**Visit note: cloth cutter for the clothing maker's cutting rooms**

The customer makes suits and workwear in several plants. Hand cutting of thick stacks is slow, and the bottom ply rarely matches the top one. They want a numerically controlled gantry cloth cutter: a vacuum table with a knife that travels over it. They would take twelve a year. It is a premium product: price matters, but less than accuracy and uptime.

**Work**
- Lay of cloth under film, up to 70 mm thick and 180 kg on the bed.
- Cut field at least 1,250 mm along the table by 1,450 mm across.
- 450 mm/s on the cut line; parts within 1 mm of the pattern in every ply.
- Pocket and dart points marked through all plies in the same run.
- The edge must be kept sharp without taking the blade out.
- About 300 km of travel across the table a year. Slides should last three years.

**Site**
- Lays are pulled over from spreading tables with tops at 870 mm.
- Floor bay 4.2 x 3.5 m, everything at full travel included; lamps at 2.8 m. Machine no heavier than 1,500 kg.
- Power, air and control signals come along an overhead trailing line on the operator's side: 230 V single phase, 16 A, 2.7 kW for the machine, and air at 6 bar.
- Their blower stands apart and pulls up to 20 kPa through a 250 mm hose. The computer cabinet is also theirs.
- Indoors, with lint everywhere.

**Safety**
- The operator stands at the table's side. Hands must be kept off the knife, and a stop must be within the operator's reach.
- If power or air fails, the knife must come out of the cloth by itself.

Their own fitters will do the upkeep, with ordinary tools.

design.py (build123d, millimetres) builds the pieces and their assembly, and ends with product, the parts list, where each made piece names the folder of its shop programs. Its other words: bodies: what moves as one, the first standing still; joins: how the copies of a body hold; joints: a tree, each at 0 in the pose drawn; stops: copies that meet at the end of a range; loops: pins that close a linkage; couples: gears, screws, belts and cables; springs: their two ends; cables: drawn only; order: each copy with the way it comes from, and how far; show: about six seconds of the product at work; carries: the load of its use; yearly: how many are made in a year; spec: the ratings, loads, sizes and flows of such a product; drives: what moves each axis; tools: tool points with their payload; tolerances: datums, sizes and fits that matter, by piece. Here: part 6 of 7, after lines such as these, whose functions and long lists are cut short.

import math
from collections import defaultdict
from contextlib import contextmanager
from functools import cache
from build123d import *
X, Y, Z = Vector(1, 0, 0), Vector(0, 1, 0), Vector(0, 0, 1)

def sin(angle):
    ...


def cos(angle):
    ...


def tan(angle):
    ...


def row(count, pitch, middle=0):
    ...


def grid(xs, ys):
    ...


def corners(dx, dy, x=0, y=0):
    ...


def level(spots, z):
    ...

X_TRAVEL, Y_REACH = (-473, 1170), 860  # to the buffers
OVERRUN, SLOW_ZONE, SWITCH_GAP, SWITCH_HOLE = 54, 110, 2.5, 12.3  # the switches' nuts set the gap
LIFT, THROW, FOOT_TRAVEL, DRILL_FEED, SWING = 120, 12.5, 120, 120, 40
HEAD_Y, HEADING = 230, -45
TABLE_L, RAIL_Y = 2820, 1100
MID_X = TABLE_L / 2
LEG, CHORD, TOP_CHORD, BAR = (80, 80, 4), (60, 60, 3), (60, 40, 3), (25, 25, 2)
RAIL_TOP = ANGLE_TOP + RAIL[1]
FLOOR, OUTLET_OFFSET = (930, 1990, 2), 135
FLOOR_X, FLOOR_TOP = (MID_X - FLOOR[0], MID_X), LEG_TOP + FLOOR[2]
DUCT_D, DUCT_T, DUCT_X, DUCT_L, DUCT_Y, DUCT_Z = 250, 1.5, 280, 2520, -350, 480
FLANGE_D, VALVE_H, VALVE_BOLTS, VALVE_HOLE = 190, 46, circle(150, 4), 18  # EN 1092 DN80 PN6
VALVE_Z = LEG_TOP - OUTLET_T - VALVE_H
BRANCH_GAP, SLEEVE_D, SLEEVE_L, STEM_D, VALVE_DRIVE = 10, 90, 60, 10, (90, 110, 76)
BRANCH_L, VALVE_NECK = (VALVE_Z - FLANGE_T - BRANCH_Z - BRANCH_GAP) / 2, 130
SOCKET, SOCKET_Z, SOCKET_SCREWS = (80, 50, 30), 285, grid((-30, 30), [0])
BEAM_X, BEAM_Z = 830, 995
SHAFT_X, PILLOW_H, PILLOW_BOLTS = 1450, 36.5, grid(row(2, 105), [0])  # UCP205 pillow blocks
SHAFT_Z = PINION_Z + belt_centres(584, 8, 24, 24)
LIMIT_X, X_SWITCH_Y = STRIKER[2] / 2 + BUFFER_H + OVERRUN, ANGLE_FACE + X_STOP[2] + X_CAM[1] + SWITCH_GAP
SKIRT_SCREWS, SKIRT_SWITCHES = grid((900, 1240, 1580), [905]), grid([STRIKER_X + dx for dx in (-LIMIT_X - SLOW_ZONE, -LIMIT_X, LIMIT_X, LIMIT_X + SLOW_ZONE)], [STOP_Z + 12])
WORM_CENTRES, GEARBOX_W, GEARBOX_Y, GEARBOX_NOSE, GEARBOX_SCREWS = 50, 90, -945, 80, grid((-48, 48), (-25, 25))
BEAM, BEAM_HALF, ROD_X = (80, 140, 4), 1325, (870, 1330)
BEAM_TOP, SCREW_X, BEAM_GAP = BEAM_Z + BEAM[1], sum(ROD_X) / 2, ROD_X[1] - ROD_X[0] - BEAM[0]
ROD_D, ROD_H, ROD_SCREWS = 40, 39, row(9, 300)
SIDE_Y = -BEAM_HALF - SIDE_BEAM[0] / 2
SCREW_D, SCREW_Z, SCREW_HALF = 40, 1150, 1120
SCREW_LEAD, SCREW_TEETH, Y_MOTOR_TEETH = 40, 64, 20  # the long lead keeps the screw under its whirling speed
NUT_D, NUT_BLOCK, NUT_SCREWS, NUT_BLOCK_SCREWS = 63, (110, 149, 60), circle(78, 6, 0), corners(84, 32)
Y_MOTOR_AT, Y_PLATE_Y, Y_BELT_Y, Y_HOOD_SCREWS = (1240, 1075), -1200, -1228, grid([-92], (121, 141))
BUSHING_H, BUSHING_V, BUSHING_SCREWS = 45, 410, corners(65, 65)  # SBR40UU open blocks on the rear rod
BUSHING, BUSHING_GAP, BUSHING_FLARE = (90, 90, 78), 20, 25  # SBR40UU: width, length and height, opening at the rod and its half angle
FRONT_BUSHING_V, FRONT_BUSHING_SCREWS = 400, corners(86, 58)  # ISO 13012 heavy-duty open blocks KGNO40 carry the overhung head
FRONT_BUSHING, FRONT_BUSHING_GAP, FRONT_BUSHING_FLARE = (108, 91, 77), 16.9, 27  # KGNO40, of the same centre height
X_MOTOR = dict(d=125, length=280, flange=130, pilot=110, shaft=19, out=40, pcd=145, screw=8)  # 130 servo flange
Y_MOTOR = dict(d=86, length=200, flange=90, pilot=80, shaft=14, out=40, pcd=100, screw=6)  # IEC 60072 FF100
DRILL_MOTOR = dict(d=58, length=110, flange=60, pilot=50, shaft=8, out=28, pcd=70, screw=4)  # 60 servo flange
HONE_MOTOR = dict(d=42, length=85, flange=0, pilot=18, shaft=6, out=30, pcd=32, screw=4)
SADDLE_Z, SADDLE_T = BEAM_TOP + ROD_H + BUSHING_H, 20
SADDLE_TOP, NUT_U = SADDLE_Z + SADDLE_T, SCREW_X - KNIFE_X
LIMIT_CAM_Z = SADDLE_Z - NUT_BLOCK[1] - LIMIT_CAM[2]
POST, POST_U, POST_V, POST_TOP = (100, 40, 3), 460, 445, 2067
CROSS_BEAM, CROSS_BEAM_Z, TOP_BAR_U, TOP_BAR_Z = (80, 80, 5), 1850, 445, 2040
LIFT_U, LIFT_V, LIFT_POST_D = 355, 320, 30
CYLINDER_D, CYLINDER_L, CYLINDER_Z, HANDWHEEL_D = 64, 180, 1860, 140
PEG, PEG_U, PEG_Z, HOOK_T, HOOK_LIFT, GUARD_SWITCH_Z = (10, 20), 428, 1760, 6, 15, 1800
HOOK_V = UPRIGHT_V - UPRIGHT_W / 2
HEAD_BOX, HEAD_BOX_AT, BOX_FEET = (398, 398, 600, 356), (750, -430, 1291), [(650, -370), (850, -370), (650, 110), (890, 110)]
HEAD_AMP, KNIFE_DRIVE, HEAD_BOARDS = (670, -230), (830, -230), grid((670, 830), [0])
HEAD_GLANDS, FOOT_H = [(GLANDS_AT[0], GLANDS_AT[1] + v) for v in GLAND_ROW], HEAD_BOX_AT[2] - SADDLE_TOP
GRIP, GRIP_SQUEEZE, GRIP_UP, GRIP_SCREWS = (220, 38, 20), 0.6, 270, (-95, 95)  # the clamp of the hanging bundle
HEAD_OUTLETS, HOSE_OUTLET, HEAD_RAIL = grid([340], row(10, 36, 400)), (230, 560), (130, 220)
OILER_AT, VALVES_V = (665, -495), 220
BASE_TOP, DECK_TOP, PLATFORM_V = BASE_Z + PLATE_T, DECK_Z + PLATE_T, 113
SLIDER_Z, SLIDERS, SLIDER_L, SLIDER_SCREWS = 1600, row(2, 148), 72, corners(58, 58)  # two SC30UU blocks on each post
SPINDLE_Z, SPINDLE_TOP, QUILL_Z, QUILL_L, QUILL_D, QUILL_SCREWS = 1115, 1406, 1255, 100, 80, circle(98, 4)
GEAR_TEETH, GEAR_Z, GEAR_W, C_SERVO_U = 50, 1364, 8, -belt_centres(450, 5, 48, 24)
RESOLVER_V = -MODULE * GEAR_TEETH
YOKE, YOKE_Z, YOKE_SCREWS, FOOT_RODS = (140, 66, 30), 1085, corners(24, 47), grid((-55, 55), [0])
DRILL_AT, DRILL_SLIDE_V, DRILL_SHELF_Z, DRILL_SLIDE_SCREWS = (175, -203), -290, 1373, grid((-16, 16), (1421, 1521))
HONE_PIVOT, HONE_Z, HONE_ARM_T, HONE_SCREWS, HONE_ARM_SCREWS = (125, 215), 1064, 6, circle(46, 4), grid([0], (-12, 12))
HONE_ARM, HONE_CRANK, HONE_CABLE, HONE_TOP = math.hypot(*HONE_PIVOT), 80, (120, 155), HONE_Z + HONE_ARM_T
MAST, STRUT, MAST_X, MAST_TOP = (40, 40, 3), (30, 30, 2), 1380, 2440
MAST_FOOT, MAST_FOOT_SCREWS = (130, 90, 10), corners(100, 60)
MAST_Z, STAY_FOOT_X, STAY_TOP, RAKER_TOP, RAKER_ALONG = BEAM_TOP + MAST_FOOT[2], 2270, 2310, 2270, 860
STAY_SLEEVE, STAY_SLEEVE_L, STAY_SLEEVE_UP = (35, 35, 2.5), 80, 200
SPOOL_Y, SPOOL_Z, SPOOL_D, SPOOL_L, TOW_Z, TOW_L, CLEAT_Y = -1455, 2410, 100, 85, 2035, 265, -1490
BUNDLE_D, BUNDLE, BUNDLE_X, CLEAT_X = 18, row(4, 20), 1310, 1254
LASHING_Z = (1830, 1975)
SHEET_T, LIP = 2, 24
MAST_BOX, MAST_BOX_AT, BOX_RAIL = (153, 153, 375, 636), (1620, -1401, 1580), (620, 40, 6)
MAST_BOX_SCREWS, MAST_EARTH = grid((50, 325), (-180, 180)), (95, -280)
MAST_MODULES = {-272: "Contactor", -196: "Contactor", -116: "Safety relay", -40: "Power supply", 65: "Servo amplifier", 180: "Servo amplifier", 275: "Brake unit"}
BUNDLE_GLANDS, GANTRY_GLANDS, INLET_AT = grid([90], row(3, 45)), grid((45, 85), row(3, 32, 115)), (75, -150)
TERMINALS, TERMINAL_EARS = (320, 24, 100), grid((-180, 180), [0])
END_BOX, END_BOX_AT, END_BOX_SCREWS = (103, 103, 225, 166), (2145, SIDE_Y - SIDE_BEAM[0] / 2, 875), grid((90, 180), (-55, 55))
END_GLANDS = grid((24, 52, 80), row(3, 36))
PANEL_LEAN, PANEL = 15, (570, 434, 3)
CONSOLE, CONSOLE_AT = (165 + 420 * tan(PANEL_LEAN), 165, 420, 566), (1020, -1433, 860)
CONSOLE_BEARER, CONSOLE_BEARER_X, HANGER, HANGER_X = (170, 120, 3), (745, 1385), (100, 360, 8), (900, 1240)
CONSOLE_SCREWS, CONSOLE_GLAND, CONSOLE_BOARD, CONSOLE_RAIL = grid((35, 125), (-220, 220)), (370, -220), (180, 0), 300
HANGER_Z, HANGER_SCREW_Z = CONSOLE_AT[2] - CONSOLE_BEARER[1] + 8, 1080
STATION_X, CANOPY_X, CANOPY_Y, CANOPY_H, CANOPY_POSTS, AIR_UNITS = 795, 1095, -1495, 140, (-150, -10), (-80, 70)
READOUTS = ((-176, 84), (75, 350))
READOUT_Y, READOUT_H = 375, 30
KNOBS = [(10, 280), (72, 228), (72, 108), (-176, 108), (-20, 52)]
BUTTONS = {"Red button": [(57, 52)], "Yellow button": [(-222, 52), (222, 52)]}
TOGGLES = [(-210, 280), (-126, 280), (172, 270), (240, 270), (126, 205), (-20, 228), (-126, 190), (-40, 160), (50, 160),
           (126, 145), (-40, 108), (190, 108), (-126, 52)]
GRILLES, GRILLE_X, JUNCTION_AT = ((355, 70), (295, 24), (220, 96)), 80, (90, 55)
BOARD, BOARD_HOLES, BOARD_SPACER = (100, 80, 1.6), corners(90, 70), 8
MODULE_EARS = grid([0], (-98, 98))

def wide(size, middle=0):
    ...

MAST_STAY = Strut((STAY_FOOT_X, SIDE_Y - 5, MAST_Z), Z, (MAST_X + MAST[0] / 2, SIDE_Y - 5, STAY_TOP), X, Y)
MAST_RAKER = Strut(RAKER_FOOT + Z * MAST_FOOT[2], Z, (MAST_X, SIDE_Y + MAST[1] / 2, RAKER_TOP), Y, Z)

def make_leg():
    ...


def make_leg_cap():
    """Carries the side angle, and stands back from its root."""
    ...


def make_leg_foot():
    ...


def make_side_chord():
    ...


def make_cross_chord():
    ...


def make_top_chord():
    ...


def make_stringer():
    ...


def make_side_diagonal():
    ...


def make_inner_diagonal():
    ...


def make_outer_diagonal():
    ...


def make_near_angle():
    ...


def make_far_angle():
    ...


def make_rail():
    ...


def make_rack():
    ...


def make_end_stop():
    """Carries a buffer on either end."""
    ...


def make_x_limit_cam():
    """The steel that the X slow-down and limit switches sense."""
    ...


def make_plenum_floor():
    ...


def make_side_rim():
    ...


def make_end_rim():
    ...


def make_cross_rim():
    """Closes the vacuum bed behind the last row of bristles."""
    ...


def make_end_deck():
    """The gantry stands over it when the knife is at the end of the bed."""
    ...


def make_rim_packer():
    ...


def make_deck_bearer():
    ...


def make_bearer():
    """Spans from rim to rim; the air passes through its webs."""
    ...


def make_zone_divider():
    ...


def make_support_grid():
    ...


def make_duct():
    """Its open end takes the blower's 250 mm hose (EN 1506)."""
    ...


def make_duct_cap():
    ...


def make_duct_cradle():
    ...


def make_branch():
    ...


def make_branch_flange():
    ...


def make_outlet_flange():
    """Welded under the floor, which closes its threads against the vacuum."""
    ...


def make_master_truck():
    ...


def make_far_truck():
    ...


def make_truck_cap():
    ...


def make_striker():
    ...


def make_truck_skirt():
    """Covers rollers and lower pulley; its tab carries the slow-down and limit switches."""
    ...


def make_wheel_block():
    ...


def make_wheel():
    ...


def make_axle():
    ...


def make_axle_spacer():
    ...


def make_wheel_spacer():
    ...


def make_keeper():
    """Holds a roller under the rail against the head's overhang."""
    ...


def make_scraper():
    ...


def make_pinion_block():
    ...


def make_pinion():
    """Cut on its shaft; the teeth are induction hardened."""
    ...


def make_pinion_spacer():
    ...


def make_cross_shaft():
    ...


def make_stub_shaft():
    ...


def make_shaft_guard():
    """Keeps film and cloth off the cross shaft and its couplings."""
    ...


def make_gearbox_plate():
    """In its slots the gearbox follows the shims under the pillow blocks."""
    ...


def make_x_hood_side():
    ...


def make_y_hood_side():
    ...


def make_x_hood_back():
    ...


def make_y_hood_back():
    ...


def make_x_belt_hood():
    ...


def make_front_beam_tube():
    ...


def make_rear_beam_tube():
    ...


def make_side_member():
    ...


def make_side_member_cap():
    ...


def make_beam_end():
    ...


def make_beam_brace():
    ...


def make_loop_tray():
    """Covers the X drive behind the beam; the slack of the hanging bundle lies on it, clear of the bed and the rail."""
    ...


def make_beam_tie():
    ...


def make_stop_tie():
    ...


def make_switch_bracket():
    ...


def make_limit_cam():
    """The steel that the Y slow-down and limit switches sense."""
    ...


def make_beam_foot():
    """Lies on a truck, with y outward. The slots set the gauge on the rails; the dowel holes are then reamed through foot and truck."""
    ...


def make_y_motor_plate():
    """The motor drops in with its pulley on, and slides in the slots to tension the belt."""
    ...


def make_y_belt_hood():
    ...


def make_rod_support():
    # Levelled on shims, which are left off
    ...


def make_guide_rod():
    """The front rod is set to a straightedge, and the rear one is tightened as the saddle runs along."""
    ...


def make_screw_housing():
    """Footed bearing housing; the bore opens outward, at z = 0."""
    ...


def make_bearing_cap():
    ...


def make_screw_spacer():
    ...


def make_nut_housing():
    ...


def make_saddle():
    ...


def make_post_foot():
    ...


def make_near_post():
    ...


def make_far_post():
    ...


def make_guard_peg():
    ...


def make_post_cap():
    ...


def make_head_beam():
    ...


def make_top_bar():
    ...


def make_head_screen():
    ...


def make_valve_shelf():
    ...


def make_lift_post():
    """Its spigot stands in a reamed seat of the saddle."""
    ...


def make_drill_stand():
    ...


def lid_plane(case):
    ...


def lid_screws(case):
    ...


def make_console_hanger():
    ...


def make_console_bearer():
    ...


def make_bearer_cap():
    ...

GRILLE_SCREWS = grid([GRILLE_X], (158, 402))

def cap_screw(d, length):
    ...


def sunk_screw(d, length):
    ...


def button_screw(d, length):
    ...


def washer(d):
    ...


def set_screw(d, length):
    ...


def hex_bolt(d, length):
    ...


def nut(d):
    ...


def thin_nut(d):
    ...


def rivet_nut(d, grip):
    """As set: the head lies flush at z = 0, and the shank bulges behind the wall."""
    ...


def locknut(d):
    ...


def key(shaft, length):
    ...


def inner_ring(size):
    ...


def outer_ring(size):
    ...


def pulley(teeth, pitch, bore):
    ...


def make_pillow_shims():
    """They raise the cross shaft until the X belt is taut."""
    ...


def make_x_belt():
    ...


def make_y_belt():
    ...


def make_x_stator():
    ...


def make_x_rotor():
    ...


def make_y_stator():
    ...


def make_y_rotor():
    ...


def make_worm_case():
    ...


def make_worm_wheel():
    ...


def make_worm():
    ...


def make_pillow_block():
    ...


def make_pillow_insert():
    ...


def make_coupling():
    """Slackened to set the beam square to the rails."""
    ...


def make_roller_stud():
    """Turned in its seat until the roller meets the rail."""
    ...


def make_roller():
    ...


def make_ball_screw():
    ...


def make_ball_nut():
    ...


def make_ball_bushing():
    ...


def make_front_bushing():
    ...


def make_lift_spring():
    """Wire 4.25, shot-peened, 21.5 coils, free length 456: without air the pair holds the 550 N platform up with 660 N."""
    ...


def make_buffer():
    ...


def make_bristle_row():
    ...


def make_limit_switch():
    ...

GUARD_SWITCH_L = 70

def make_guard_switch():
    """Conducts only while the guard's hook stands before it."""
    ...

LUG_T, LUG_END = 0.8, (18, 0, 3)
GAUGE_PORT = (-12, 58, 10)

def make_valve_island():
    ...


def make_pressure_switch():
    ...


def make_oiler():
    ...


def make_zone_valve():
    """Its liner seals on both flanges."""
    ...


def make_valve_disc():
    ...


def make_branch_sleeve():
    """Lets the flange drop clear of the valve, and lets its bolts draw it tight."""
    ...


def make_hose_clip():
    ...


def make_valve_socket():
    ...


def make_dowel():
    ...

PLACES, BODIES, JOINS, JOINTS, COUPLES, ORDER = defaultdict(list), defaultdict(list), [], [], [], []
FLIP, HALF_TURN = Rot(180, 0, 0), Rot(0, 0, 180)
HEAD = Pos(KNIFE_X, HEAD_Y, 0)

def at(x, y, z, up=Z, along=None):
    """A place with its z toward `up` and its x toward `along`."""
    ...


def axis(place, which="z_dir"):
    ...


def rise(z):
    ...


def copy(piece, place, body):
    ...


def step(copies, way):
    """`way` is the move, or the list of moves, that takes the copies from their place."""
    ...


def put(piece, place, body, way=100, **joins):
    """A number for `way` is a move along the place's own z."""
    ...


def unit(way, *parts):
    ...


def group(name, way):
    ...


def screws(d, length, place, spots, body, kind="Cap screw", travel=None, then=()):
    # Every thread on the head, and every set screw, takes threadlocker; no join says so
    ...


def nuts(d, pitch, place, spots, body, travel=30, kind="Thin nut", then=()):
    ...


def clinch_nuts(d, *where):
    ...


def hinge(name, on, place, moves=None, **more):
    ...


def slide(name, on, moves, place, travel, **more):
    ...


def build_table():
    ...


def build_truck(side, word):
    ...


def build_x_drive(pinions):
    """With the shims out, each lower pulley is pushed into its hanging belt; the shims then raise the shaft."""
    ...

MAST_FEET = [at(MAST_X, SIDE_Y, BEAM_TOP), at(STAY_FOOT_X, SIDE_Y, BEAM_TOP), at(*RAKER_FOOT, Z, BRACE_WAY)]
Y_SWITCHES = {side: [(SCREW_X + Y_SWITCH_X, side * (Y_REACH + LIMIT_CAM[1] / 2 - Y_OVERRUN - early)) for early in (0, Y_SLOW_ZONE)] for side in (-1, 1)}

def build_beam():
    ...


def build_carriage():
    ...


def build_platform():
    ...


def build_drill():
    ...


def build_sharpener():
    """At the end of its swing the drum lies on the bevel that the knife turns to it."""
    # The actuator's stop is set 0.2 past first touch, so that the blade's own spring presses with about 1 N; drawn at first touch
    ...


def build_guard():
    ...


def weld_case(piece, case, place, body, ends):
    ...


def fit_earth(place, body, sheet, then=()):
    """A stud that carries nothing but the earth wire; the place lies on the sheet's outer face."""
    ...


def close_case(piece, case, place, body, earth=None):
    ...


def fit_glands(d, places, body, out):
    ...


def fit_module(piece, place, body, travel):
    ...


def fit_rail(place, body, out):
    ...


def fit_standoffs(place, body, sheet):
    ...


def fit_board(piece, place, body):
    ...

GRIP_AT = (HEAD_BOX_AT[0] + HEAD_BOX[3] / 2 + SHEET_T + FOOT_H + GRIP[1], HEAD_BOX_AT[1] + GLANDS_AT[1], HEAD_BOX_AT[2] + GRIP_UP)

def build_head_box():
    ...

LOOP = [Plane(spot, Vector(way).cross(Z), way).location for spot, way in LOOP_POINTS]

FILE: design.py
def build_mast():
    face = SIDE_Y - MAST[1] / 2
    with group("mast", Z * 100):
        mast = put("Mast", at(MAST_X, SIDE_Y, MAST_Z), "gantry")
        stay = put("Mast stay", MAST_STAY.place, "gantry", X * 50, weld=mast)
        put("Stay sleeve", MAST_STAY.place * rise(STAY_SLEEVE_UP), "gantry", -350, weld=stay)
        raker = put("Mast raker", MAST_RAKER.place, "gantry", Y * 50, weld=mast)
        for foot, tube in zip(MAST_FEET, (mast, stay, raker)):
            put("Mast foot", foot, "gantry", -30, weld=tube)
        top = at(MAST_X - MAST[0] / 2, SPOOL_Y, SPOOL_Z, -X, -Y)
        plate = put("Mast head", top, "gantry", weld=mast)
        spool = put("Cable spool", top * rise(8), "gantry", weld=plate)
        put("Spool flange", top * rise(8 + SPOOL_L), "gantry", weld=spool)
        put("Tow arm", at(MAST_X, face, TOW_Z, -Y), "gantry", weld=mast)
        for up, _ in MAST_BOX_SCREWS[::2]:
            put("Box rail", at(MAST_BOX_AT[0], face, MAST_BOX_AT[2] + up, -Y), "gantry", weld=[mast, stay])
    for foot in MAST_FEET:
        screws(8, 25, foot * rise(MAST_FOOT[2]), MAST_FOOT_SCREWS, "gantry")
    put("Cable cleat", at(MAST_X, CLEAT_Y, TOW_Z - BAR[1] / 2 - 20), "gantry", -30)
    screws(6, 40, at(MAST_X, CLEAT_Y, TOW_Z + BAR[1] / 2), grid([0], row(2, 24)), "gantry")

    box = at(*MAST_BOX_AT, -X, -Y)
    back = box * at(SHEET_T, 0, 0, X, -Z)
    with group("mast box", -Y * 100):
        shell, *_ = weld_case("Mast box", MAST_BOX, box, "gantry", ["Mast box end"] * 2)
        inlet = box * at(INLET_AT[0], MAST_BOX[2], INLET_AT[1], Y)
        clinch_nuts(4, box * at(0, MAST_BOX[2] / 2, 0, -X, Z), [(along, y) for along in MAST_MODULES for _, y in MODULE_EARS], "gantry", shell)
        clinch_nuts(3, inlet * FLIP * rise(SHEET_T), corners(32, 32), "gantry", shell, [-Z * 50, -Y * 200])
        fit_earth(box * at(MAST_EARTH[0], 0, MAST_EARTH[1], Y, Z), "gantry", shell, [-Y * 200])
        for d, spots in ((25, BUNDLE_GLANDS), (16, GANTRY_GLANDS)):
            fit_glands(d, [box * at(out, 0, along, -Y) for out, along in spots], "gantry", -Y * 250)
        put("Inlet", inlet, "gantry", 30)
        screws(3, 8, inlet * rise(4), corners(32, 32), "gantry")
    spots = [(-along, up) for up, along in MAST_BOX_SCREWS]
    screws(6, 8, back, spots[2:], "gantry")
    put("Terminal rail", back * Pos(0, spots[0][1]), "gantry", 170)
    screws(6, 12, back * rise(4), spots[:2], "gantry")
    for along, piece in MAST_MODULES.items():
        fit_module(piece, back * Pos(-along, MAST_BOX[2] / 2), "gantry", 170)
    close_case("Mast box lid", MAST_BOX, box, "gantry", MAST_EARTH)

    box = at(*END_BOX_AT, -X, -Y)
    back, spots = box * at(SHEET_T, 0, 0, X, -Z), [(-along, up) for up, along in END_BOX_SCREWS]
    with group("terminal box", -Y * 100):
        weld_case("Terminal box", END_BOX, box, "gantry", ["Terminal box end"] * 2)
        fit_glands(16, [box * at(out, 0, along, -Y) for out, along in END_GLANDS], "gantry", -Y * 200)
    screws(6, 16, back, spots[:2], "gantry")
    put("Terminal strip", back * Pos(0, spots[2][1]), "gantry", 120)
    screws(6, 20, back * rise(4), spots[2:], "gantry")
    close_case("Terminal box lid", END_BOX, box, "gantry")


def build_console():
    box, roof = at(*CONSOLE_AT, -X, -Y), CONSOLE_AT[2] + CONSOLE[2]
    end, canopy = box * rise(CONSOLE[3] / 2), at(CANOPY_X, CANOPY_Y, roof + CANOPY_H)
    card = box * at(SHEET_T, *CONSOLE_BOARD, X, -Z)
    with group("console", -Y * 300):
        shell, *_ = weld_case("Console", CONSOLE, box, "gantry", ("Console end", "Console vent end"))
        fit_standoffs(card, "gantry", shell)
        with group("grille", [X * 40, -Z * 40, -Y * 300]):
            grille = put("Console grille", end * rise(-SHEET_T), "gantry")
            clinch_nuts(4, end * FLIP * rise(SHEET_T), [(x, -y) for x, y in GRILLE_SCREWS], "gantry", grille)
        screws(4, 8, end * rise(SHEET_T), GRILLE_SCREWS, "gantry")
        put("Jog box", end * Pos(*JUNCTION_AT, SHEET_T), "gantry")
        screws(6, 12, end * Pos(*JUNCTION_AT) * FLIP, grid(row(2, 120), [0]), "gantry")
        fit_glands(16, [box * at(0, *CONSOLE_GLAND, -X)], "gantry", -Y * 250)
        fit_rail(box * at(SHEET_T, CONSOLE_RAIL, 0, X, -Z), "gantry", [-Y * 250])
        unit(Z * 50, ("Stop station", at(STATION_X, CANOPY_Y, roof), "gantry"), *[("Stop button", at(STATION_X - 55, CANOPY_Y, roof + z, -X), "gantry") for z in (58, 105)])
        step([copy("Canopy post", at(CANOPY_X + x, CANOPY_Y, roof), "gantry") for x in CANOPY_POSTS], Z * 50)
        screws(6, 12, at(0, CANOPY_Y, roof - SHEET_T, -Z), grid(row(2, 70, STATION_X) + [CANOPY_X + x for x in CANOPY_POSTS], [0]), "gantry", travel=50, then=[-Y * 300])
        with group("air service unit", Z * 150):
            put("Canopy", canopy, "gantry")
            put("Air lubricator", canopy * Pos(AIR_UNITS[0], 0), "gantry", -30)
            unit(-Z * 30, ("Air regulator", canopy * Pos(AIR_UNITS[1], 0), "gantry"), ("Air knob", canopy * at(AIR_UNITS[1], -30, -25, -Y), "gantry"))
            screws(6, 30, canopy * rise(20), grid(AIR_UNITS, [0]), "gantry")
        screws(6, 30, canopy * rise(20), grid(CANOPY_POSTS, [0]), "gantry")
    screws(6, 16, at(CONSOLE_AT[0], CONSOLE_AT[1], CONSOLE_AT[2] + SHEET_T), [(-along, -out) for out, along in CONSOLE_SCREWS], "gantry", travel=50, then=[-Y * 350])
    screws(6, 8, at(0, CONSOLE_AT[1] - SHEET_T, HANGER_SCREW_Z, -Y), grid(HANGER_X, [0]), "gantry", travel=300)
    fit_board("Relay board", card, "gantry")
    rear = box * lid_plane(CONSOLE).location
    face = rear * rise(PANEL[2])
    with group("panel", axis(face) * 100):
        put("Panel", rear, "gantry")
        for piece, (x, length) in zip(("Block readout", "Position readout"), READOUTS):
            put(piece, face * Pos(x, READOUT_Y), "gantry")
            screws(3, 8, face * rise(4), grid(row(2, length - 10, x), [READOUT_Y]), "gantry")
        pots = step([copy("Potentiometer", rear * Pos(*spot), "gantry") for spot in KNOBS], axis(face) * -40)
        nuts(10, 0.75, face, KNOBS, "gantry")
        for spot, pot in zip(KNOBS, pots):
            put("Knob", rear * Pos(*spot), "gantry", 30, press=pot)  # pushed onto a knurled shaft that is drawn smooth
        for piece, spots in BUTTONS.items():
            step([copy(piece, face * Pos(*spot), "gantry") for spot in spots], axis(face) * 40)
            nuts(16, 1, rear * FLIP, [(x, -y) for x, y in spots], "gantry")
        step([copy("Toggle", rear * Pos(*spot), "gantry") for spot in TOGGLES], axis(face) * -40)
        nuts(12, 1, face, TOGGLES, "gantry")
    screws(4, 8, face, lid_screws(CONSOLE), "gantry")


slide("x", "table", "gantry", at(SCREW_X, -RAIL_Y, RAIL_TOP, X), X_TRAVEL)
slide("y", "gantry", "carriage", at(ROD_X[0], HEAD_Y, BEAM_TOP + ROD_H, Y), (-Y_REACH - HEAD_Y, Y_REACH - HEAD_Y))
slide("lift", "carriage", "platform", HEAD * at(LIFT_U, 0, SLIDER_Z), (-LIFT, 0))
hinge("heading", "platform", HEAD * rise(QUILL_Z + QUILL_L / 2), "spindle")
slide("stroke", "spindle", "knife", HEAD * rise(QUILL_Z), (0, 2 * THROW))
slide("foot", "spindle", "foot", HEAD * rise(YOKE_Z), (0, FOOT_TRAVEL))
build_table()
build_x_drive({-1: build_truck(-1, "master"), 1: build_truck(1, "far")})
build_beam()
build_carriage()
build_drill()
build_sharpener()
build_platform()
build_head_box()
build_mast()
build_console()
build_guard()

# ======== Cables and hoses
CABLES = []  # the ties of the thin runs are left off
SHEATH, HOSE, EARTH = "#5a5054 rubber", "#8a8084 rubber", "#8fb03a plastic"


def through(body, spot, way):
    return [[body, [round(v, 2) for v in Vector(spot)], [round(v, 3) for v in Vector(way).normalized()]]]


def run(body, d, *spots, place=Pos()):
    """A run by its corners, which are rounded to five diameters where there is room."""
    spots = [(place * Pos(*spot)).position for spot in spots]
    legs = [b - a for a, b in zip(spots, spots[1:])]
    room = [leg.length * (0.9 if k in (0, len(legs) - 1) else 0.48) for k, leg in enumerate(legs)]
    points = through(body, spots[0], legs[0])
    for k, (a, b) in enumerate(zip(legs, legs[1:])):
        back = min(5 * d * tan(a.get_angle(b) / 2), room[k], room[k + 1])
        points += through(body, spots[k + 1] - a.normalized() * back, a) + through(body, spots[k + 1] + b.normalized() * back, b)
    return points + through(body, spots[-1], legs[-1])


def cable(d, points, finish=SHEATH):
    CABLES.append({"d": d, "finish": finish, "through": points})


def on_gantry(d, *spots, finish=SHEATH):
    cable(d, run("gantry", d, *spots), finish)


def on_head(d, *spots, then=(), finish=SHEATH):
    cable(d, run("carriage", d, *spots, place=HEAD) + list(then), finish)


def earth(body, lug, *spots, place=Pos()):
    """From a terminal rail to the lug of a box or lid."""
    ends = [(PLACES["Earth lug"][lug] * Pos(*LUG_END) * Pos(dx, 0, 0)).position for dx in (30, 0)]
    cable(4, run(body, 4, *[(place * Pos(*spot)).position for spot in spots], *ends), EARTH)


MAST_RAIL_Z = MAST_BOX_AT[2] + MAST_BOX_SCREWS[0][0]
HEAD_FRONT, HEAD_FLOOR = HEAD_BOX_AT[0] - HEAD_BOX[3] / 2, HEAD_BOX_AT[2] + SHEET_T
VALVES_Z = TOP_BAR_Z + BAR[1] + 6


def under_mast_rail(gland):
    return MAST_BOX_AT[0] - gland[1], MAST_BOX_AT[1] - gland[0], MAST_RAIL_Z - TERMINALS[1] / 2


def lash(place, spots):
    """Two turns of cord round the cables that pass through those spots."""
    d, points = 4, []
    for k, angle in enumerate(range(0, 750, 30)):
        out = Vector(cos(angle + 15), sin(angle + 15))
        spot = max((Vector(s) for s in spots), key=out.dot) + out * ((BUNDLE_D + d) / 2 + 0.5) + Z * (d + 0.5) * (k / 12 - 1)
        points += through("gantry", (place * Pos(spot)).position, axis(place * at(0, 0, 0, Z.cross(out), Z)))
    cable(d, points, "black cord")


def wire_bundle():
    """Air hose, power, control and feedback: up the mast, over the spool and in a hanging loop to the clamp on the head box."""
    # Each loop is about 100 longer than the straight line to the far buffer, of which the bend into the clamp takes 57.
    d, lap = BUNDLE_D, (SPOOL_D + BUNDLE_D) / 2 + 1
    laced = [(x, y) for y in wide(-d) for x in wide(d)]
    for k, (dx, (up, along)) in enumerate(zip(BUNDLE, HEAD_GLANDS[::-1])):
        x, v, z = CLEAT_X + dx, HEAD_BOX_AT[1] + along, HEAD_BOX_AT[2] + up
        if k:
            start = under_mast_rail(BUNDLE_GLANDS[k - 1])
            low = [start, (start[0], start[1], 1385 + 22 * k), (x, CLEAT_Y - 50, 1425 + 22 * k), (x, CLEAT_Y, 1800)]
            inside = [(850, v, z), *[(u, v, HEAD_BOX_AT[2] + HEAD_RAIL[0]) for u in (770, HEAD_FRONT + TERMINALS[2])]]
        else:
            low = [(CANOPY_X + AIR_UNITS[0] + 19, CANOPY_Y + 19, 1397), (1085, -1425, 1397), (x, -1425, 1397), (x, CLEAT_Y, 1800)]
            out_v, out_z = HEAD_BOX_AT[1] + HOSE_OUTLET[1], HEAD_BOX_AT[2] + HOSE_OUTLET[0]
            inside = [(820, v, z), (820, out_v, out_z), (410, out_v, out_z), (600, VALVES_V + 35, VALVES_Z + 10), (POST_U + 28, VALVES_V + 35, VALVES_Z + 10)]
        points = run("gantry", d, *low, (x, CLEAT_Y, TOW_Z))
        for angle in (0, 45, 90, 135, 170):
            points += through("gantry", (BUNDLE_X + dx, SPOOL_Y - lap * cos(angle), SPOOL_Z + lap * sin(angle)), (0, sin(angle), cos(angle)))
        for body, place in zip(("gantry", "carriage"), LOOP):  # laced two by two
            points += through(body, (place * Pos(*laced[k])).position, axis(place))
        u, _, clamp = GRIP_AT
        points += through("carriage", (HEAD * Pos(u, v, clamp - GRIP[2])).position, Z)
        cable(d, points + run("carriage", d, (u, v, clamp + GRIP[2] / 2), (u, v, z), *inside, place=HEAD), SHEATH if k % 2 else HOSE)
    lash(LOOP[0], laced)
    for z in LASHING_Z:
        lash(at(CLEAT_X, CLEAT_Y, z), grid(BUNDLE, [0]))


def wire_table():
    """A cable and an air line from the socket under the bed to each zone valve."""
    start, end, z = DUCT_Y - SOCKET[0] / 2, DUCT_Y - VALVE_NECK - VALVE_DRIVE[1] / 2, VALVE_Z + (VALVE_H - VALVE_DRIVE[2]) / 2
    for x, out in zip(FLOOR_X, (MID_X - 24, MID_X - 12)):
        for shift, finish in ((-10, SHEATH), (10, HOSE)):
            y, low, valve = end + shift, SOCKET_Z + shift, x + OUTLET_OFFSET
            cable(6, run("table", 6, (out, start, low), (out, start - 40, low), (out - 30, y, low), (out - 30, y, z - 60), (valve, y, z - 60), (valve, y, z)), finish)


def wire_mast_box():
    x, back, floor = MAST_BOX_AT
    inlet, top, strip = under_mast_rail(INLET_AT)[:2], MAST_RAIL_Z + TERMINALS[1] / 2, floor + MAST_BOX[2] / 2 - 75
    on_gantry(12, (MAST_X + BAR[0] / 2, -1540, TOW_Z), (*inlet, TOW_Z - 10), (*inlet, floor + MAST_BOX[2] + 18))
    on_gantry(12, (*inlet, floor + MAST_BOX[2] - 14), (*inlet, top))
    for along in MAST_MODULES:
        for y in (back - 60, back - 80):  # each unit's supply and output
            at_x = x - along + (y - back + 70)
            start = [(at_x, y, top)] if abs(along) < TERMINALS[0] / 2 else [(x - math.copysign(TERMINALS[0] / 2, along), y, MAST_RAIL_Z), (at_x, y, MAST_RAIL_Z)]
            on_gantry(5, *start, (at_x, y, strip), (at_x, back - SHEET_T - 30, strip))
    on_gantry(8, *[(CANOPY_X + AIR_UNITS[k], CANOPY_Y + dy, 1381) for k, dy in ((0, 27), (0, 62), (1, 62), (1, 27))], finish=HOSE)
    port, beside, arm = CANOPY_X + AIR_UNITS[1] + 27, MAST_X - MAST[0] / 2 - 7, MAST_X - BAR[0] / 2
    on_gantry(12, (port, CANOPY_Y, 1397), (1270, CANOPY_Y, 1397), (beside, SIDE_Y - 8, 1470), (beside, SIDE_Y - 8, TOW_Z), (beside, -1540, TOW_Z), (arm, -1600, TOW_Z), finish=HOSE)
    end, front = x + TERMINALS[0] / 2, back - SHEET_T - TERMINALS[2]
    earth("gantry", 2, (end, front + 7, MAST_RAIL_Z - 6), (end + 30, front + 7, MAST_RAIL_Z - 6))
    earth("gantry", 3, (end - 10, front, MAST_RAIL_Z), (end - 10, front - 30, MAST_RAIL_Z))


def wire_gantry():
    def down_the_mast(k):
        start, x, y = under_mast_rail(GANTRY_GLANDS[k]), MAST_X + 28 + 11 * (2 - k % 3), SIDE_Y + 8 - 14 * (k // 3)
        return [start, (*start[:2], 1520), (x, y, 1440), (x, y, 1220 - 20 * (k // 3))]

    def into_terminal_box(k):
        x, y = END_BOX_AT[0] - END_GLANDS[k][1], END_BOX_AT[1] - END_GLANDS[k][0]
        low, strip = END_BOX_AT[2] - 86 + 14 * (k // 3), (x, END_BOX_AT[1] - 12 - 8 * (k // 3))
        return [(x, -1290, low), (x, y, low), (x, y, 920), (*strip, 1000), (*strip, END_BOX_AT[2] + END_BOX_SCREWS[2][0] - 12)]

    motor_z, motor_x = SHAFT_Z + WORM_CENTRES, SHAFT_X + GEARBOX_NOSE + X_MOTOR["length"]
    for k, d, x, size in ((3, 10, motor_x - 40, X_MOTOR["d"]), (0, 8, motor_x + 30, 0.55 * X_MOTOR["d"])):  # X motor, and its feedback
        on_gantry(d, *down_the_mast(k), (1440, -1280 + 5 * k, 1160), (1450, -1280 + 5 * k, motor_z), (x, -1280 + 5 * k, motor_z), (x, GEARBOX_Y - size / 2, motor_z))
    rear = Y_PLATE_Y + Y_MOTOR["length"]
    (x, z), low = Y_MOTOR_AT, BEAM_Z - 24
    power = [(x, rear + 40, low), (x, rear + 40, z - 33), (x, rear, z - 33)]
    feedback = [(x - 65, rear + 22, low), (x - 65, rear + 22, z), (x - 0.275 * Y_MOTOR["d"], rear + 22, z)]
    for k, d, z, end in ((4, 9, 1115, power), (1, 8, 1100, feedback)):  # Y motor, and its feedback
        on_gantry(d, *down_the_mast(k), (1400, -1290, z + 40), (1378, -1230, z), (1378, end[0][1], z), (1378, end[0][1], low), *end)
    on_gantry(9, *down_the_mast(5)[:2], (1470, -1435, 1440), (1470, -1435, 900), (1700, -1290, 900), *into_terminal_box(2))
    x, z = CONSOLE_AT[0] - CONSOLE_GLAND[1], CONSOLE_AT[2] + CONSOLE_GLAND[0]
    on_gantry(9, *down_the_mast(2)[:2], (1340, -1410, 1340), (x, -1366, 1340), (x, -1366, z), (x, -1500, z), (x - 80, -1500, z),
              (x - 80, -1500, CONSOLE_AT[2] + CONSOLE_RAIL + TERMINALS[1] / 2))
    for k, (x, z) in enumerate(SKIRT_SWITCHES):  # X slow-down and limits
        on_gantry(5, (x, -X_SWITCH_Y - 58, z), (x, -1270, z), (x, -1270, 920 - 7 * k), (1900, -1270, 920 - 7 * k), *into_terminal_box(5 + k))
    tail, low = LIMIT_CAM_Z - SWITCH_GAP - 58, BEAM_Z - 14
    for k, (entry, (x, y)) in enumerate(zip((0, 1, 3, 4), Y_SWITCHES[-1] + Y_SWITCHES[1])):  # Y slow-down and limits
        across, beside = GEARBOX_Y + GEARBOX_W + 40 + 7 * k, x + 64 - 8 * k
        plan = [(x, y), (beside, y), (beside, across)]
        on_gantry(5, (x, y, tail), *level(plan, low), (1720 + 10 * k, across, low), (1880 + 10 * k, -1255, 940), *into_terminal_box(entry))


def wire_console():
    x, back, floor = CONSOLE_AT
    under, top = wide(TERMINALS[1], floor + CONSOLE_RAIL)
    rear = Plane(at(*CONSOLE_AT, -X, -Y) * lid_plane(CONSOLE).location)
    controls = level(KNOBS, -14) + level(TOGGLES, -20) + level(sum(BUTTONS.values(), []), PANEL[2] - 28)
    for way, spot in zip(row(len(controls), 14, x), sorted(controls)):
        for dx, colour in ((-3, "red plastic"), (3, "black plastic")):
            end = rear.from_local_coords(spot) + X * dx
            behind = end - rear.z_dir * 30
            on_gantry(2, (way + dx, back - 70, under), (way + dx, back - 70, behind.Z - 8), behind, end, finish=colour)
    for across, _ in READOUTS:
        end = rear.from_local_coords((across + 22, READOUT_Y, PANEL[2] - 50))
        behind = end - rear.z_dir * 50
        on_gantry(5, (behind.X, behind.Y, top), behind, end)
    for dx in (-40, 40):  # relay board
        on_gantry(5, (x + dx, back - 45, under), (x + dx, back - 45, floor + CONSOLE_BOARD[0]), (x + dx, back - SHEET_T - BOARD_SPACER - BOARD[2], floor + CONSOLE_BOARD[0]))
    end, middle = x - TERMINALS[0] / 2, floor + CONSOLE_RAIL
    on_gantry(6, (end, CANOPY_Y, middle), (STATION_X, CANOPY_Y, middle), (STATION_X, CANOPY_Y, floor + CONSOLE[2]))
    y, z = back - JUNCTION_AT[0], floor + JUNCTION_AT[1]
    on_gantry(6, (end, y, middle), (780, y, middle), (780, y, z), (x - CONSOLE[3] / 2 - SHEET_T, y, z))


def wire_head():
    z, board_z, strip_z = HEAD_BOX_AT[2] + HEAD_OUTLETS[0][0], HEAD_FLOOR + BOARD_SPACER + BOARD[2], HEAD_FLOOR + 30
    outlets = [HEAD_BOX_AT[1] + along for _, along in HEAD_OUTLETS]
    rail_z, rail_end = HEAD_BOX_AT[2] + HEAD_RAIL[0], HEAD_BOX_AT[1] + HEAD_RAIL[1] + TERMINALS[0] / 2
    (relay_u, relay_v), (feedback_u, feedback_v) = HEAD_BOARDS

    def out(k, u, v, start_z, corner=515):
        return [(u, v, start_z), (u, v, z - 90), (680, outlets[k], z), (corner, outlets[k], z)]

    under = rail_z - TERMINALS[1] / 2
    on_head(6, (HEAD_AMP[0] - 20, HEAD_AMP[1] - 75, under), (HEAD_AMP[0] - 20, HEAD_AMP[1] - 75, strip_z))
    on_head(6, (660, -335, under), (660, -335, 1371), (KNIFE_DRIVE[0] - 20, KNIFE_DRIVE[1] - 77, 1371), (KNIFE_DRIVE[0] - 20, KNIFE_DRIVE[1] - 77, strip_z))
    on_head(6, (relay_u - 40, rail_end, rail_z), (relay_u - 40, relay_v, rail_z), (relay_u - 40, relay_v, board_z))
    on_head(8, (relay_u - 25, rail_end, rail_z), (relay_u - 25, relay_v + 15, rail_z), (relay_u + 40, relay_v, rail_z), (relay_u + 40, relay_v, board_z))
    near = rail_end - TERMINALS[0]
    earth("carriage", 0, (660, near, rail_z), (660, near - 30, rail_z), place=HEAD)
    earth("carriage", 1, (660, near + 10, rail_z + TERMINALS[1] / 2), (660, near + 10, rail_z + 100), place=HEAD)
    on_head(5, (660, rail_end, rail_z), (660, feedback_v, rail_z), (feedback_u - 40, feedback_v, rail_z), (feedback_u - 40, feedback_v, board_z))

    motor = (DRILL_AT[0] + DRILL_MOTOR["d"] / 2, DRILL_AT[1], DRILL_SHELF_Z + 100)
    on_head(6, *out(1, relay_u + 40, relay_v - 21, board_z), (525, -235, 1301), (285, -235, 1301), (285, -235, 1341),
            then=run("drill slide", 6, Vector(motor) + X * 10, motor, place=HEAD))
    on_head(9, *out(2, KNIFE_DRIVE[0] + 20, KNIFE_DRIVE[1] - 80, strip_z, 500), (500, -60, 1725), (445, -60, 1725),
            then=run("platform", 9, (330, -48, DECK_TOP + 22), (64, -48, DECK_TOP + 22), place=HEAD))
    on_head(6, *out(3, feedback_u + 40, feedback_v, board_z), (525, -40, 1350), (470, -40, 1350),
            then=run("platform", 6, (335, -40, 1440), (60, -40, 1440), (17.7, RESOLVER_V + 17.7, 1440), place=HEAD))
    on_head(8, *out(4, HEAD_AMP[0] + 30, HEAD_AMP[1] - 80, strip_z, 500), (525, 30, 1350), (470, 30, 1350),
            then=run("platform", 8, (335, 30, 1440), (200, 30, 1440), (80, 70, 1440), (-60, 70, 1440), (-60, 70, 1570), (C_SERVO_U + 23, 22, 1570), place=HEAD))
    top = rail_z + TERMINALS[1] / 2
    on_head(5, *out(5, 660, rail_end - 50, top, 440), (LIFT_U, 90, 1720), (LIFT_U, 90, CYLINDER_Z + 125), (LIFT_U, 42, CYLINDER_Z + 125))  # reed switches
    arm = PLACES["Sharpener arm"][0]
    on_head(5, *out(6, relay_u + 40, relay_v + 17, board_z), (535, HONE_CABLE[1], SADDLE_TOP + 28), (*HONE_CABLE, SADDLE_TOP + 28), (*HONE_CABLE, 1195),
            then=run("sharpener", 5, (HONE_ARM - 65, HONE_CRANK, 55), (HONE_ARM - HONE_MOTOR["d"] / 2, HONE_CRANK, 55), place=arm))
    on_head(6, *out(7, 660, rail_end - 30, top), (525, VALVES_V - 40, VALVES_Z + 10), (POST_U + 28, VALVES_V - 40, VALVES_Z + 10))
    tail = HOOK_V + SWITCH_GAP + GUARD_SWITCH_L
    on_head(5, *out(8, 660, rail_end - 10, top, 540), (540, tail + 35, GUARD_SWITCH_Z), (PEG_U, tail + 35, GUARD_SWITCH_Z), (PEG_U, tail, GUARD_SWITCH_Z))
    u, v = DRILL_AT[0] + 35, DRILL_SLIDE_V + 18  # reed switches of the drill and of the sharpener
    on_head(4, *out(0, 660, rail_end - 70, top), (525, v + 20, 1270), (262, v + 20, 1270), (262, v + 20, 1500), (u, v + 20, 1500), (u, v, 1500))
    v = HONE_PIVOT[1] - 21
    on_head(4, *out(9, 660, rail_end - 90, top), (535, v, SADDLE_TOP + 15), (HONE_PIVOT[0] + 28, v, SADDLE_TOP + 15))
    u, v, up = POST_U + GAUGE_PORT[0], VALVES_V + GAUGE_PORT[1], VALVES_Z + GAUGE_PORT[2]  # the pressure switch plugs into the valve island
    on_head(4, (u, v + 36, up), (u, v + 60, up), (u + 32, v + 60, up), (u + 32, v, up))

    (u, v), over, under = OILER_AT, SADDLE_TOP + 12, SADDLE_Z - 16  # an oil line to each of the four blocks and to the ball nut
    (front_end, front), (end, far) = ([side * middle - size[1] / 2 for side in (-1, 1)] for middle, size in ((FRONT_BUSHING_V, FRONT_BUSHING), (BUSHING_V, BUSHING)))
    on_head(3, (u - 45, v, over), (560, v, over), (545, -545, over), (545, -545, under), (490, v, under), (490, front_end, under), finish=HOSE)
    on_head(3, (u + 45, v + 10, over), (900, v + 10, over), (900, v + 10, under), (900, end, under), finish=HOSE)
    for side, dv, window, low, rest in ((-1, 10, 585, under, [(585, front - 25), (490, front - 25), (490, front)]), (1, 20, 820, under, [(820, far - 25), (900, far - 25), (900, far)]),
                                        (-1, 20, 600, SCREW_Z, [(600, 0), (NUT_U - NUT_BLOCK[0] / 2, 0)])):
        on_head(3, (u + 45 * side, v + dv, over), (window, v + dv, over), (window, -280, over), *level([(window, -280), *rest], low), finish=HOSE)

    ports = VALVES_Z + 58
    for side in (-1, 1):  # two air lines from each valve
        u, more = POST_U + 10 * side, 9 * side
        on_head(8, (u, VALVES_V - 28, ports), (u, VALVES_V - 28, 2200 + more), (u, 30, 2215 + more), (u, -120, 2160 + more), (u - 40, -225, 2095 + more),
                (DRILL_AT[0] - more, DRILL_SLIDE_V, 1860), (DRILL_AT[0] - more, DRILL_SLIDE_V, DRILL_SHELF_Z + 192), finish=HOSE)
        port = CYLINDER_Z + 128 + 36 * side
        on_head(8, (u, VALVES_V, ports), (u, VALVES_V, 2185 + more), (LIFT_U, VALVES_V - 40 - more, 2185 + more), (LIFT_U, VALVES_V - 80 - more, port), (LIFT_U, 42, port), finish=HOSE)
        on_head(6, (u, VALVES_V + 28, ports), (u, VALVES_V + 28, 2180 + more), (270 - more, HONE_PIVOT[1] + more, 2100 + more),
                (270 - more, HONE_PIVOT[1] + more, SADDLE_TOP + 15), (HONE_PIVOT[0] + 28, HONE_PIVOT[1] + more, SADDLE_TOP + 15), finish=HOSE)


wire_table()
wire_bundle()
wire_mast_box()
wire_gantry()

wire_console()
wire_head()

if __name__ == "__main__":
    assembly = Compound(children=[
        *[place * make_leg() for place in PLACES["Leg"]],  # Leg
        *[place * make_leg_foot() for place in PLACES["Leg foot"]],  # Leg foot
        *[place * make_leg_cap() for place in PLACES["Leg cap"]],  # Leg cap
        *[place * rivet_nut(8, 4) for place in PLACES["Rivet nut M8 grip 4"]],  # Rivet nut M8 grip 4
        *[place * make_cross_chord() for place in PLACES["Cross chord"]],  # Cross chord
        *[place * make_top_chord() for place in PLACES["Top chord"]],  # Top chord
        *[place * make_inner_diagonal() for place in PLACES["Inner diagonal"]],  # Inner diagonal
        *[place * make_outer_diagonal() for place in PLACES["Outer diagonal"]],  # Outer diagonal
        *[place * make_side_chord() for place in PLACES["Side chord"]],  # Side chord
        *[place * make_stringer() for place in PLACES["Stringer"]],  # Stringer
        *[place * make_near_angle() for place in PLACES["Near angle"]],  # Near angle
        *[place * hex_bolt(8, 25) for place in PLACES["Hex bolt M8x25"]],  # Hex bolt M8x25
        *[place * make_side_diagonal() for place in PLACES["Side diagonal"]],  # Side diagonal
        *[place * make_far_angle() for place in PLACES["Far angle"]],  # Far angle
        *[place * hex_bolt(20, 50) for place in PLACES["Hex bolt M20x50"]],  # Hex bolt M20x50
        *[place * thin_nut(20) for place in PLACES["Thin nut M20"]],  # Thin nut M20
        *[place * make_duct_cradle() for place in PLACES["Duct cradle"]],  # Duct cradle
        *[place * make_duct() for place in PLACES["Duct"]],  # Duct
        *[place * make_duct_cap() for place in PLACES["Duct cap"]],  # Duct cap
        *[place * make_branch() for place in PLACES["Branch"]],  # Branch
        *[place * make_plenum_floor() for place in PLACES["Plenum floor"]],  # Plenum floor
        *[place * make_outlet_flange() for place in PLACES["Outlet flange"]],  # Outlet flange
        *[place * make_rim_packer() for place in PLACES["Rim packer"]],  # Rim packer
        *[place * make_side_rim() for place in PLACES["Side rim"]],  # Side rim
        *[place * make_end_rim() for place in PLACES["End rim"]],  # End rim
        *[place * make_cross_rim() for place in PLACES["Cross rim"]],  # Cross rim
        *[place * make_bearer() for place in PLACES["Bearer"]],  # Bearer
        *[place * make_zone_divider() for place in PLACES["Zone divider"]],  # Zone divider
        *[place * make_deck_bearer() for place in PLACES["Deck bearer"]],  # Deck bearer
        *[place * make_end_deck() for place in PLACES["End deck"]],  # End deck
        *[place * make_branch_flange() for place in PLACES["Branch flange"]],  # Branch flange
        *[place * make_branch_sleeve() for place in PLACES["Branch sleeve"]],  # Branch sleeve
        *[place * make_hose_clip() for place in PLACES["Hose clip"]],  # Hose clip
        *[place * make_zone_valve() for place in PLACES["Zone valve"]],  # Zone valve
        *[place * make_valve_disc() for place in PLACES["Valve disc"]],  # Valve disc
        *[place * hex_bolt(16, 70) for place in PLACES["Hex bolt M16x70"]],  # Hex bolt M16x70
        *[place * make_valve_socket() for place in PLACES["Valve socket"]],  # Valve socket
        *[place * cap_screw(5, 35) for place in PLACES["Cap screw M5x35"]],  # Cap screw M5x35
        *[place * make_rail() for place in PLACES["Rail"]],  # Rail
        *[place * cap_screw(8, 20) for place in PLACES["Cap screw M8x20"]],  # Cap screw M8x20
        *[place * make_rack() for place in PLACES["Rack"]],  # Rack
        *[place * cap_screw(6, 20) for place in PLACES["Cap screw M6x20"]],  # Cap screw M6x20
        *[place * make_support_grid() for place in PLACES["Support grid"]],  # Support grid
        *[place * make_bristle_row() for place in PLACES["Bristle row"]],  # Bristle row
        *[place * make_master_truck() for place in PLACES["Master truck"]],  # Master truck
        *[place * make_truck_cap() for place in PLACES["Truck cap"]],  # Truck cap
        *[place * make_striker() for place in PLACES["Striker"]],  # Striker
        *[place * make_gearbox_plate() for place in PLACES["Gearbox plate"]],  # Gearbox plate
        *[place * make_wheel() for place in PLACES["Wheel"]],  # Wheel
        *[place * make_wheel_block() for place in PLACES["Wheel block"]],  # Wheel block
        *[place * make_wheel_spacer() for place in PLACES["Wheel spacer"]],  # Wheel spacer
        *[place * inner_ring("6202") for place in PLACES["Inner ring 6202"]],  # Inner ring 6202
        *[place * outer_ring("6202") for place in PLACES["Outer ring 6202"]],  # Outer ring 6202
        *[place * make_axle_spacer() for place in PLACES["Axle spacer"]],  # Axle spacer
        *[place * make_axle() for place in PLACES["Axle"]],  # Axle
        *[place * set_screw(5, 8) for place in PLACES["Set screw M5x8"]],  # Set screw M5x8
        *[place * make_scraper() for place in PLACES["Scraper"]],  # Scraper
        *[place * cap_screw(5, 10) for place in PLACES["Cap screw M5x10"]],  # Cap screw M5x10
        *[place * make_roller() for place in PLACES["Roller"]],  # Roller
        *[place * make_roller_stud() for place in PLACES["Roller stud"]],  # Roller stud
        *[place * nut(10) for place in PLACES["Nut M10x1.25"]],  # Nut M10x1.25
        *[place * cap_screw(8, 80) for place in PLACES["Cap screw M8x80"]],  # Cap screw M8x80
        *[place * make_pinion_block() for place in PLACES["Pinion block"]],  # Pinion block
        *[place * inner_ring("6004") for place in PLACES["Inner ring 6004"]],  # Inner ring 6004
        *[place * outer_ring("6004") for place in PLACES["Outer ring 6004"]],  # Outer ring 6004
        *[place * make_pinion() for place in PLACES["Pinion"]],  # Pinion
        *[place * make_pinion_spacer() for place in PLACES["Pinion spacer"]],  # Pinion spacer
        *[place * key(20, 18) for place in PLACES["Key 6x18"]],  # Key 6x18
        *[place * make_keeper() for place in PLACES["Keeper"]],  # Keeper
        *[place * cap_screw(8, 140) for place in PLACES["Cap screw M8x140"]],  # Cap screw M8x140
        *[place * make_end_stop() for place in PLACES["End stop"]],  # End stop
        *[place * make_x_limit_cam() for place in PLACES["X limit cam"]],  # X limit cam
        *[place * cap_screw(8, 70) for place in PLACES["Cap screw M8x70"]],  # Cap screw M8x70
        *[place * make_buffer() for place in PLACES["Buffer"]],  # Buffer
        *[place * make_far_truck() for place in PLACES["Far truck"]],  # Far truck
        *[place * cap_screw(8, 65) for place in PLACES["Cap screw M8x65"]],  # Cap screw M8x65
        *[place * make_cross_shaft() for place in PLACES["Cross shaft"]],  # Cross shaft
        *[place * make_coupling() for place in PLACES["Coupling"]],  # Coupling
        *[place * make_stub_shaft() for place in PLACES["Stub shaft"]],  # Stub shaft
        *[place * cap_screw(6, 16) for place in PLACES["Cap screw M6x16"]],  # Cap screw M6x16
        *[place * key(25, 20) for place in PLACES["Key 8x20"]],  # Key 8x20
        *[place * make_worm_case() for place in PLACES["Worm case"]],  # Worm case
        *[place * make_worm_wheel() for place in PLACES["Worm wheel"]],  # Worm wheel
        *[place * make_worm() for place in PLACES["Worm"]],  # Worm
        *[place * make_pillow_block() for place in PLACES["Pillow block"]],  # Pillow block
        *[place * make_pillow_insert() for place in PLACES["Pillow insert"]],  # Pillow insert
        *[place * pulley(24, 8, 25) for place in PLACES["Pulley 24T8 bore 25"]],  # Pulley 24T8 bore 25
        *[place * make_x_belt() for place in PLACES["X belt"]],  # X belt
        *[place * pulley(24, 8, 20) for place in PLACES["Pulley 24T8 bore 20"]],  # Pulley 24T8 bore 20
        *[place * make_pillow_shims() for place in PLACES["Pillow shims"]],  # Pillow shims
        *[place * cap_screw(8, 110) for place in PLACES["Cap screw M8x110"]],  # Cap screw M8x110
        *[place * washer(8) for place in PLACES["Washer M8"]],  # Washer M8
        *[place * nut(8) for place in PLACES["Nut M8"]],  # Nut M8
        *[place * make_x_stator() for place in PLACES["X stator"]],  # X stator
        *[place * make_x_rotor() for place in PLACES["X rotor"]],  # X rotor
        *[place * cap_screw(12, 35) for place in PLACES["Cap screw M12x35"]],  # Cap screw M12x35
        *[place * make_x_belt_hood() for place in PLACES["X belt hood"]],  # X belt hood
        *[place * make_x_hood_side() for place in PLACES["X hood side"]],  # X hood side
        *[place * make_x_hood_back() for place in PLACES["X hood back"]],  # X hood back
        *[place * make_truck_skirt() for place in PLACES["Truck skirt"]],  # Truck skirt
        *[place * make_limit_switch() for place in PLACES["Limit switch"]],  # Limit switch
        *[place * thin_nut(12) for place in PLACES["Thin nut M12x1"]],  # Thin nut M12x1
        *[place * make_side_member() for place in PLACES["Side member"]],  # Side member
        *[place * make_front_beam_tube() for place in PLACES["Front beam tube"]],  # Front beam tube
        *[place * make_rear_beam_tube() for place in PLACES["Rear beam tube"]],  # Rear beam tube
        *[place * make_beam_end() for place in PLACES["Beam end"]],  # Beam end
        *[place * make_side_member_cap() for place in PLACES["Side member cap"]],  # Side member cap
        *[place * make_beam_foot() for place in PLACES["Beam foot"]],  # Beam foot
        *[place * make_beam_tie() for place in PLACES["Beam tie"]],  # Beam tie
        *[place * make_stop_tie() for place in PLACES["Stop tie"]],  # Stop tie
        *[place * make_switch_bracket() for place in PLACES["Switch bracket"]],  # Switch bracket
        *[place * make_y_motor_plate() for place in PLACES["Y motor plate"]],  # Y motor plate
        *[place * make_beam_brace() for place in PLACES["Beam brace"]],  # Beam brace
        *[place * make_console_hanger() for place in PLACES["Console hanger"]],  # Console hanger
        *[place * make_console_bearer() for place in PLACES["Console bearer"]],  # Console bearer
        *[place * make_bearer_cap() for place in PLACES["Bearer cap"]],  # Bearer cap
        *[place * rivet_nut(6, 4) for place in PLACES["Rivet nut M6 grip 4"]],  # Rivet nut M6 grip 4
        *[place * rivet_nut(6, 3) for place in PLACES["Rivet nut M6 grip 3"]],  # Rivet nut M6 grip 3
        *[place * make_rod_support() for place in PLACES["Rod support"]],  # Rod support
        *[place * make_guide_rod() for place in PLACES["Guide rod"]],  # Guide rod
        *[place * cap_screw(8, 25) for place in PLACES["Cap screw M8x25"]],  # Cap screw M8x25
        *[place * washer(12) for place in PLACES["Washer M12"]],  # Washer M12
        *[place * cap_screw(12, 30) for place in PLACES["Cap screw M12x30"]],  # Cap screw M12x30
        *[place * make_dowel() for place in PLACES["Dowel"]],  # Dowel
        *[place * make_shaft_guard() for place in PLACES["Shaft guard"]],  # Shaft guard
        *[place * make_ball_screw() for place in PLACES["Ball screw"]],  # Ball screw
        *[place * make_ball_nut() for place in PLACES["Ball nut"]],  # Ball nut
        *[place * make_nut_housing() for place in PLACES["Nut housing"]],  # Nut housing
        *[place * cap_screw(8, 30) for place in PLACES["Cap screw M8x30"]],  # Cap screw M8x30
        *[place * make_limit_cam() for place in PLACES["Limit cam"]],  # Limit cam
        *[place * sunk_screw(5, 16) for place in PLACES["Sunk screw M5x16"]],  # Sunk screw M5x16
        *[place * make_screw_housing() for place in PLACES["Screw housing"]],  # Screw housing
        *[place * inner_ring("7205") for place in PLACES["Inner ring 7205"]],  # Inner ring 7205
        *[place * outer_ring("7205") for place in PLACES["Outer ring 7205"]],  # Outer ring 7205
        *[place * make_screw_spacer() for place in PLACES["Screw spacer"]],  # Screw spacer
        *[place * locknut(25) for place in PLACES["Locknut M25"]],  # Locknut M25
        *[place * make_bearing_cap() for place in PLACES["Bearing cap"]],  # Bearing cap
        *[place * pulley(SCREW_TEETH, 5, 20) for place in PLACES["Pulley 64T5 bore 20"]],  # Pulley 64T5 bore 20
        *[place * inner_ring("6205") for place in PLACES["Inner ring 6205"]],  # Inner ring 6205
        *[place * outer_ring("6205") for place in PLACES["Outer ring 6205"]],  # Outer ring 6205
        *[place * make_y_stator() for place in PLACES["Y stator"]],  # Y stator
        *[place * make_y_rotor() for place in PLACES["Y rotor"]],  # Y rotor
        *[place * pulley(Y_MOTOR_TEETH, 5, 14) for place in PLACES["Pulley 20T5 bore 14"]],  # Pulley 20T5 bore 14
        *[place * set_screw(5, 6) for place in PLACES["Set screw M5x6"]],  # Set screw M5x6
        *[place * pulley(24, 5, 14) for place in PLACES["Pulley 24T5 bore 14"]],  # Pulley 24T5 bore 14
        *[place * nut(6) for place in PLACES["Nut M6"]],  # Nut M6
        *[place * make_y_belt() for place in PLACES["Y belt"]],  # Y belt
        *[place * make_y_belt_hood() for place in PLACES["Y belt hood"]],  # Y belt hood
        *[place * make_y_hood_side() for place in PLACES["Y hood side"]],  # Y hood side
        *[place * make_y_hood_back() for place in PLACES["Y hood back"]],  # Y hood back
        *[place * make_loop_tray() for place in PLACES["Loop tray"]],  # Loop tray
        *[place * button_screw(6, 16) for place in PLACES["Button screw M6x16"]],  # Button screw M6x16
        *[place * make_front_bushing() for place in PLACES["Front bushing"]],  # Front bushing
        *[place * make_ball_bushing() for place in PLACES["Ball bushing"]],  # Ball bushing
        *[place * make_saddle() for place in PLACES["Saddle"]],  # Saddle
        *[place * sunk_screw(12, 40) for place in PLACES["Sunk screw M12x40"]],  # Sunk screw M12x40
        *[place * sunk_screw(10, 35) for place in PLACES["Sunk screw M10x35"]],  # Sunk screw M10x35
        *[place * cap_screw(10, 35) for place in PLACES["Cap screw M10x35"]],  # Cap screw M10x35
        *[place * make_head_beam() for place in PLACES["Head beam"]],  # Head beam
        *[place * make_near_post() for place in PLACES["Near post"]],  # Near post
        *[place * make_post_foot() for place in PLACES["Post foot"]],  # Post foot
        *[place * make_post_cap() for place in PLACES["Post cap"]],  # Post cap
        *[place * make_guard_peg() for place in PLACES["Guard peg"]],  # Guard peg
        *[place * make_far_post() for place in PLACES["Far post"]],  # Far post
        *[place * rivet_nut(8, 5) for place in PLACES["Rivet nut M8 grip 5"]],  # Rivet nut M8 grip 5
        *[place * make_top_bar() for place in PLACES["Top bar"]],  # Top bar
        *[place * make_head_screen() for place in PLACES["Head screen"]],  # Head screen
        *[place * make_valve_shelf() for place in PLACES["Valve shelf"]],  # Valve shelf
        *[place * cap_screw(10, 30) for place in PLACES["Cap screw M10x30"]],  # Cap screw M10x30
        *[place * make_guard_switch() for place in PLACES["Guard switch"]],  # Guard switch
        *[place * make_valve_island() for place in PLACES["Valve island"]],  # Valve island
        *[place * cap_screw(5, 25) for place in PLACES["Cap screw M5x25"]],  # Cap screw M5x25
        *[place * make_pressure_switch() for place in PLACES["Pressure switch"]],  # Pressure switch
        *[place * make_oiler() for place in PLACES["Oiler"]],  # Oiler
        *[place * cap_screw(5, 60) for place in PLACES["Cap screw M5x60"]],  # Cap screw M5x60
        *[place * make_lift_post() for place in PLACES["Lift post"]],  # Lift post
        *[place * cap_screw(12, 40) for place in PLACES["Cap screw M12x40"]],  # Cap screw M12x40
        *[place * make_lift_spring() for place in PLACES["Lift spring"]],  # Lift spring
        *[place * make_drill_stand() for place in PLACES["Drill stand"]],  # Drill stand
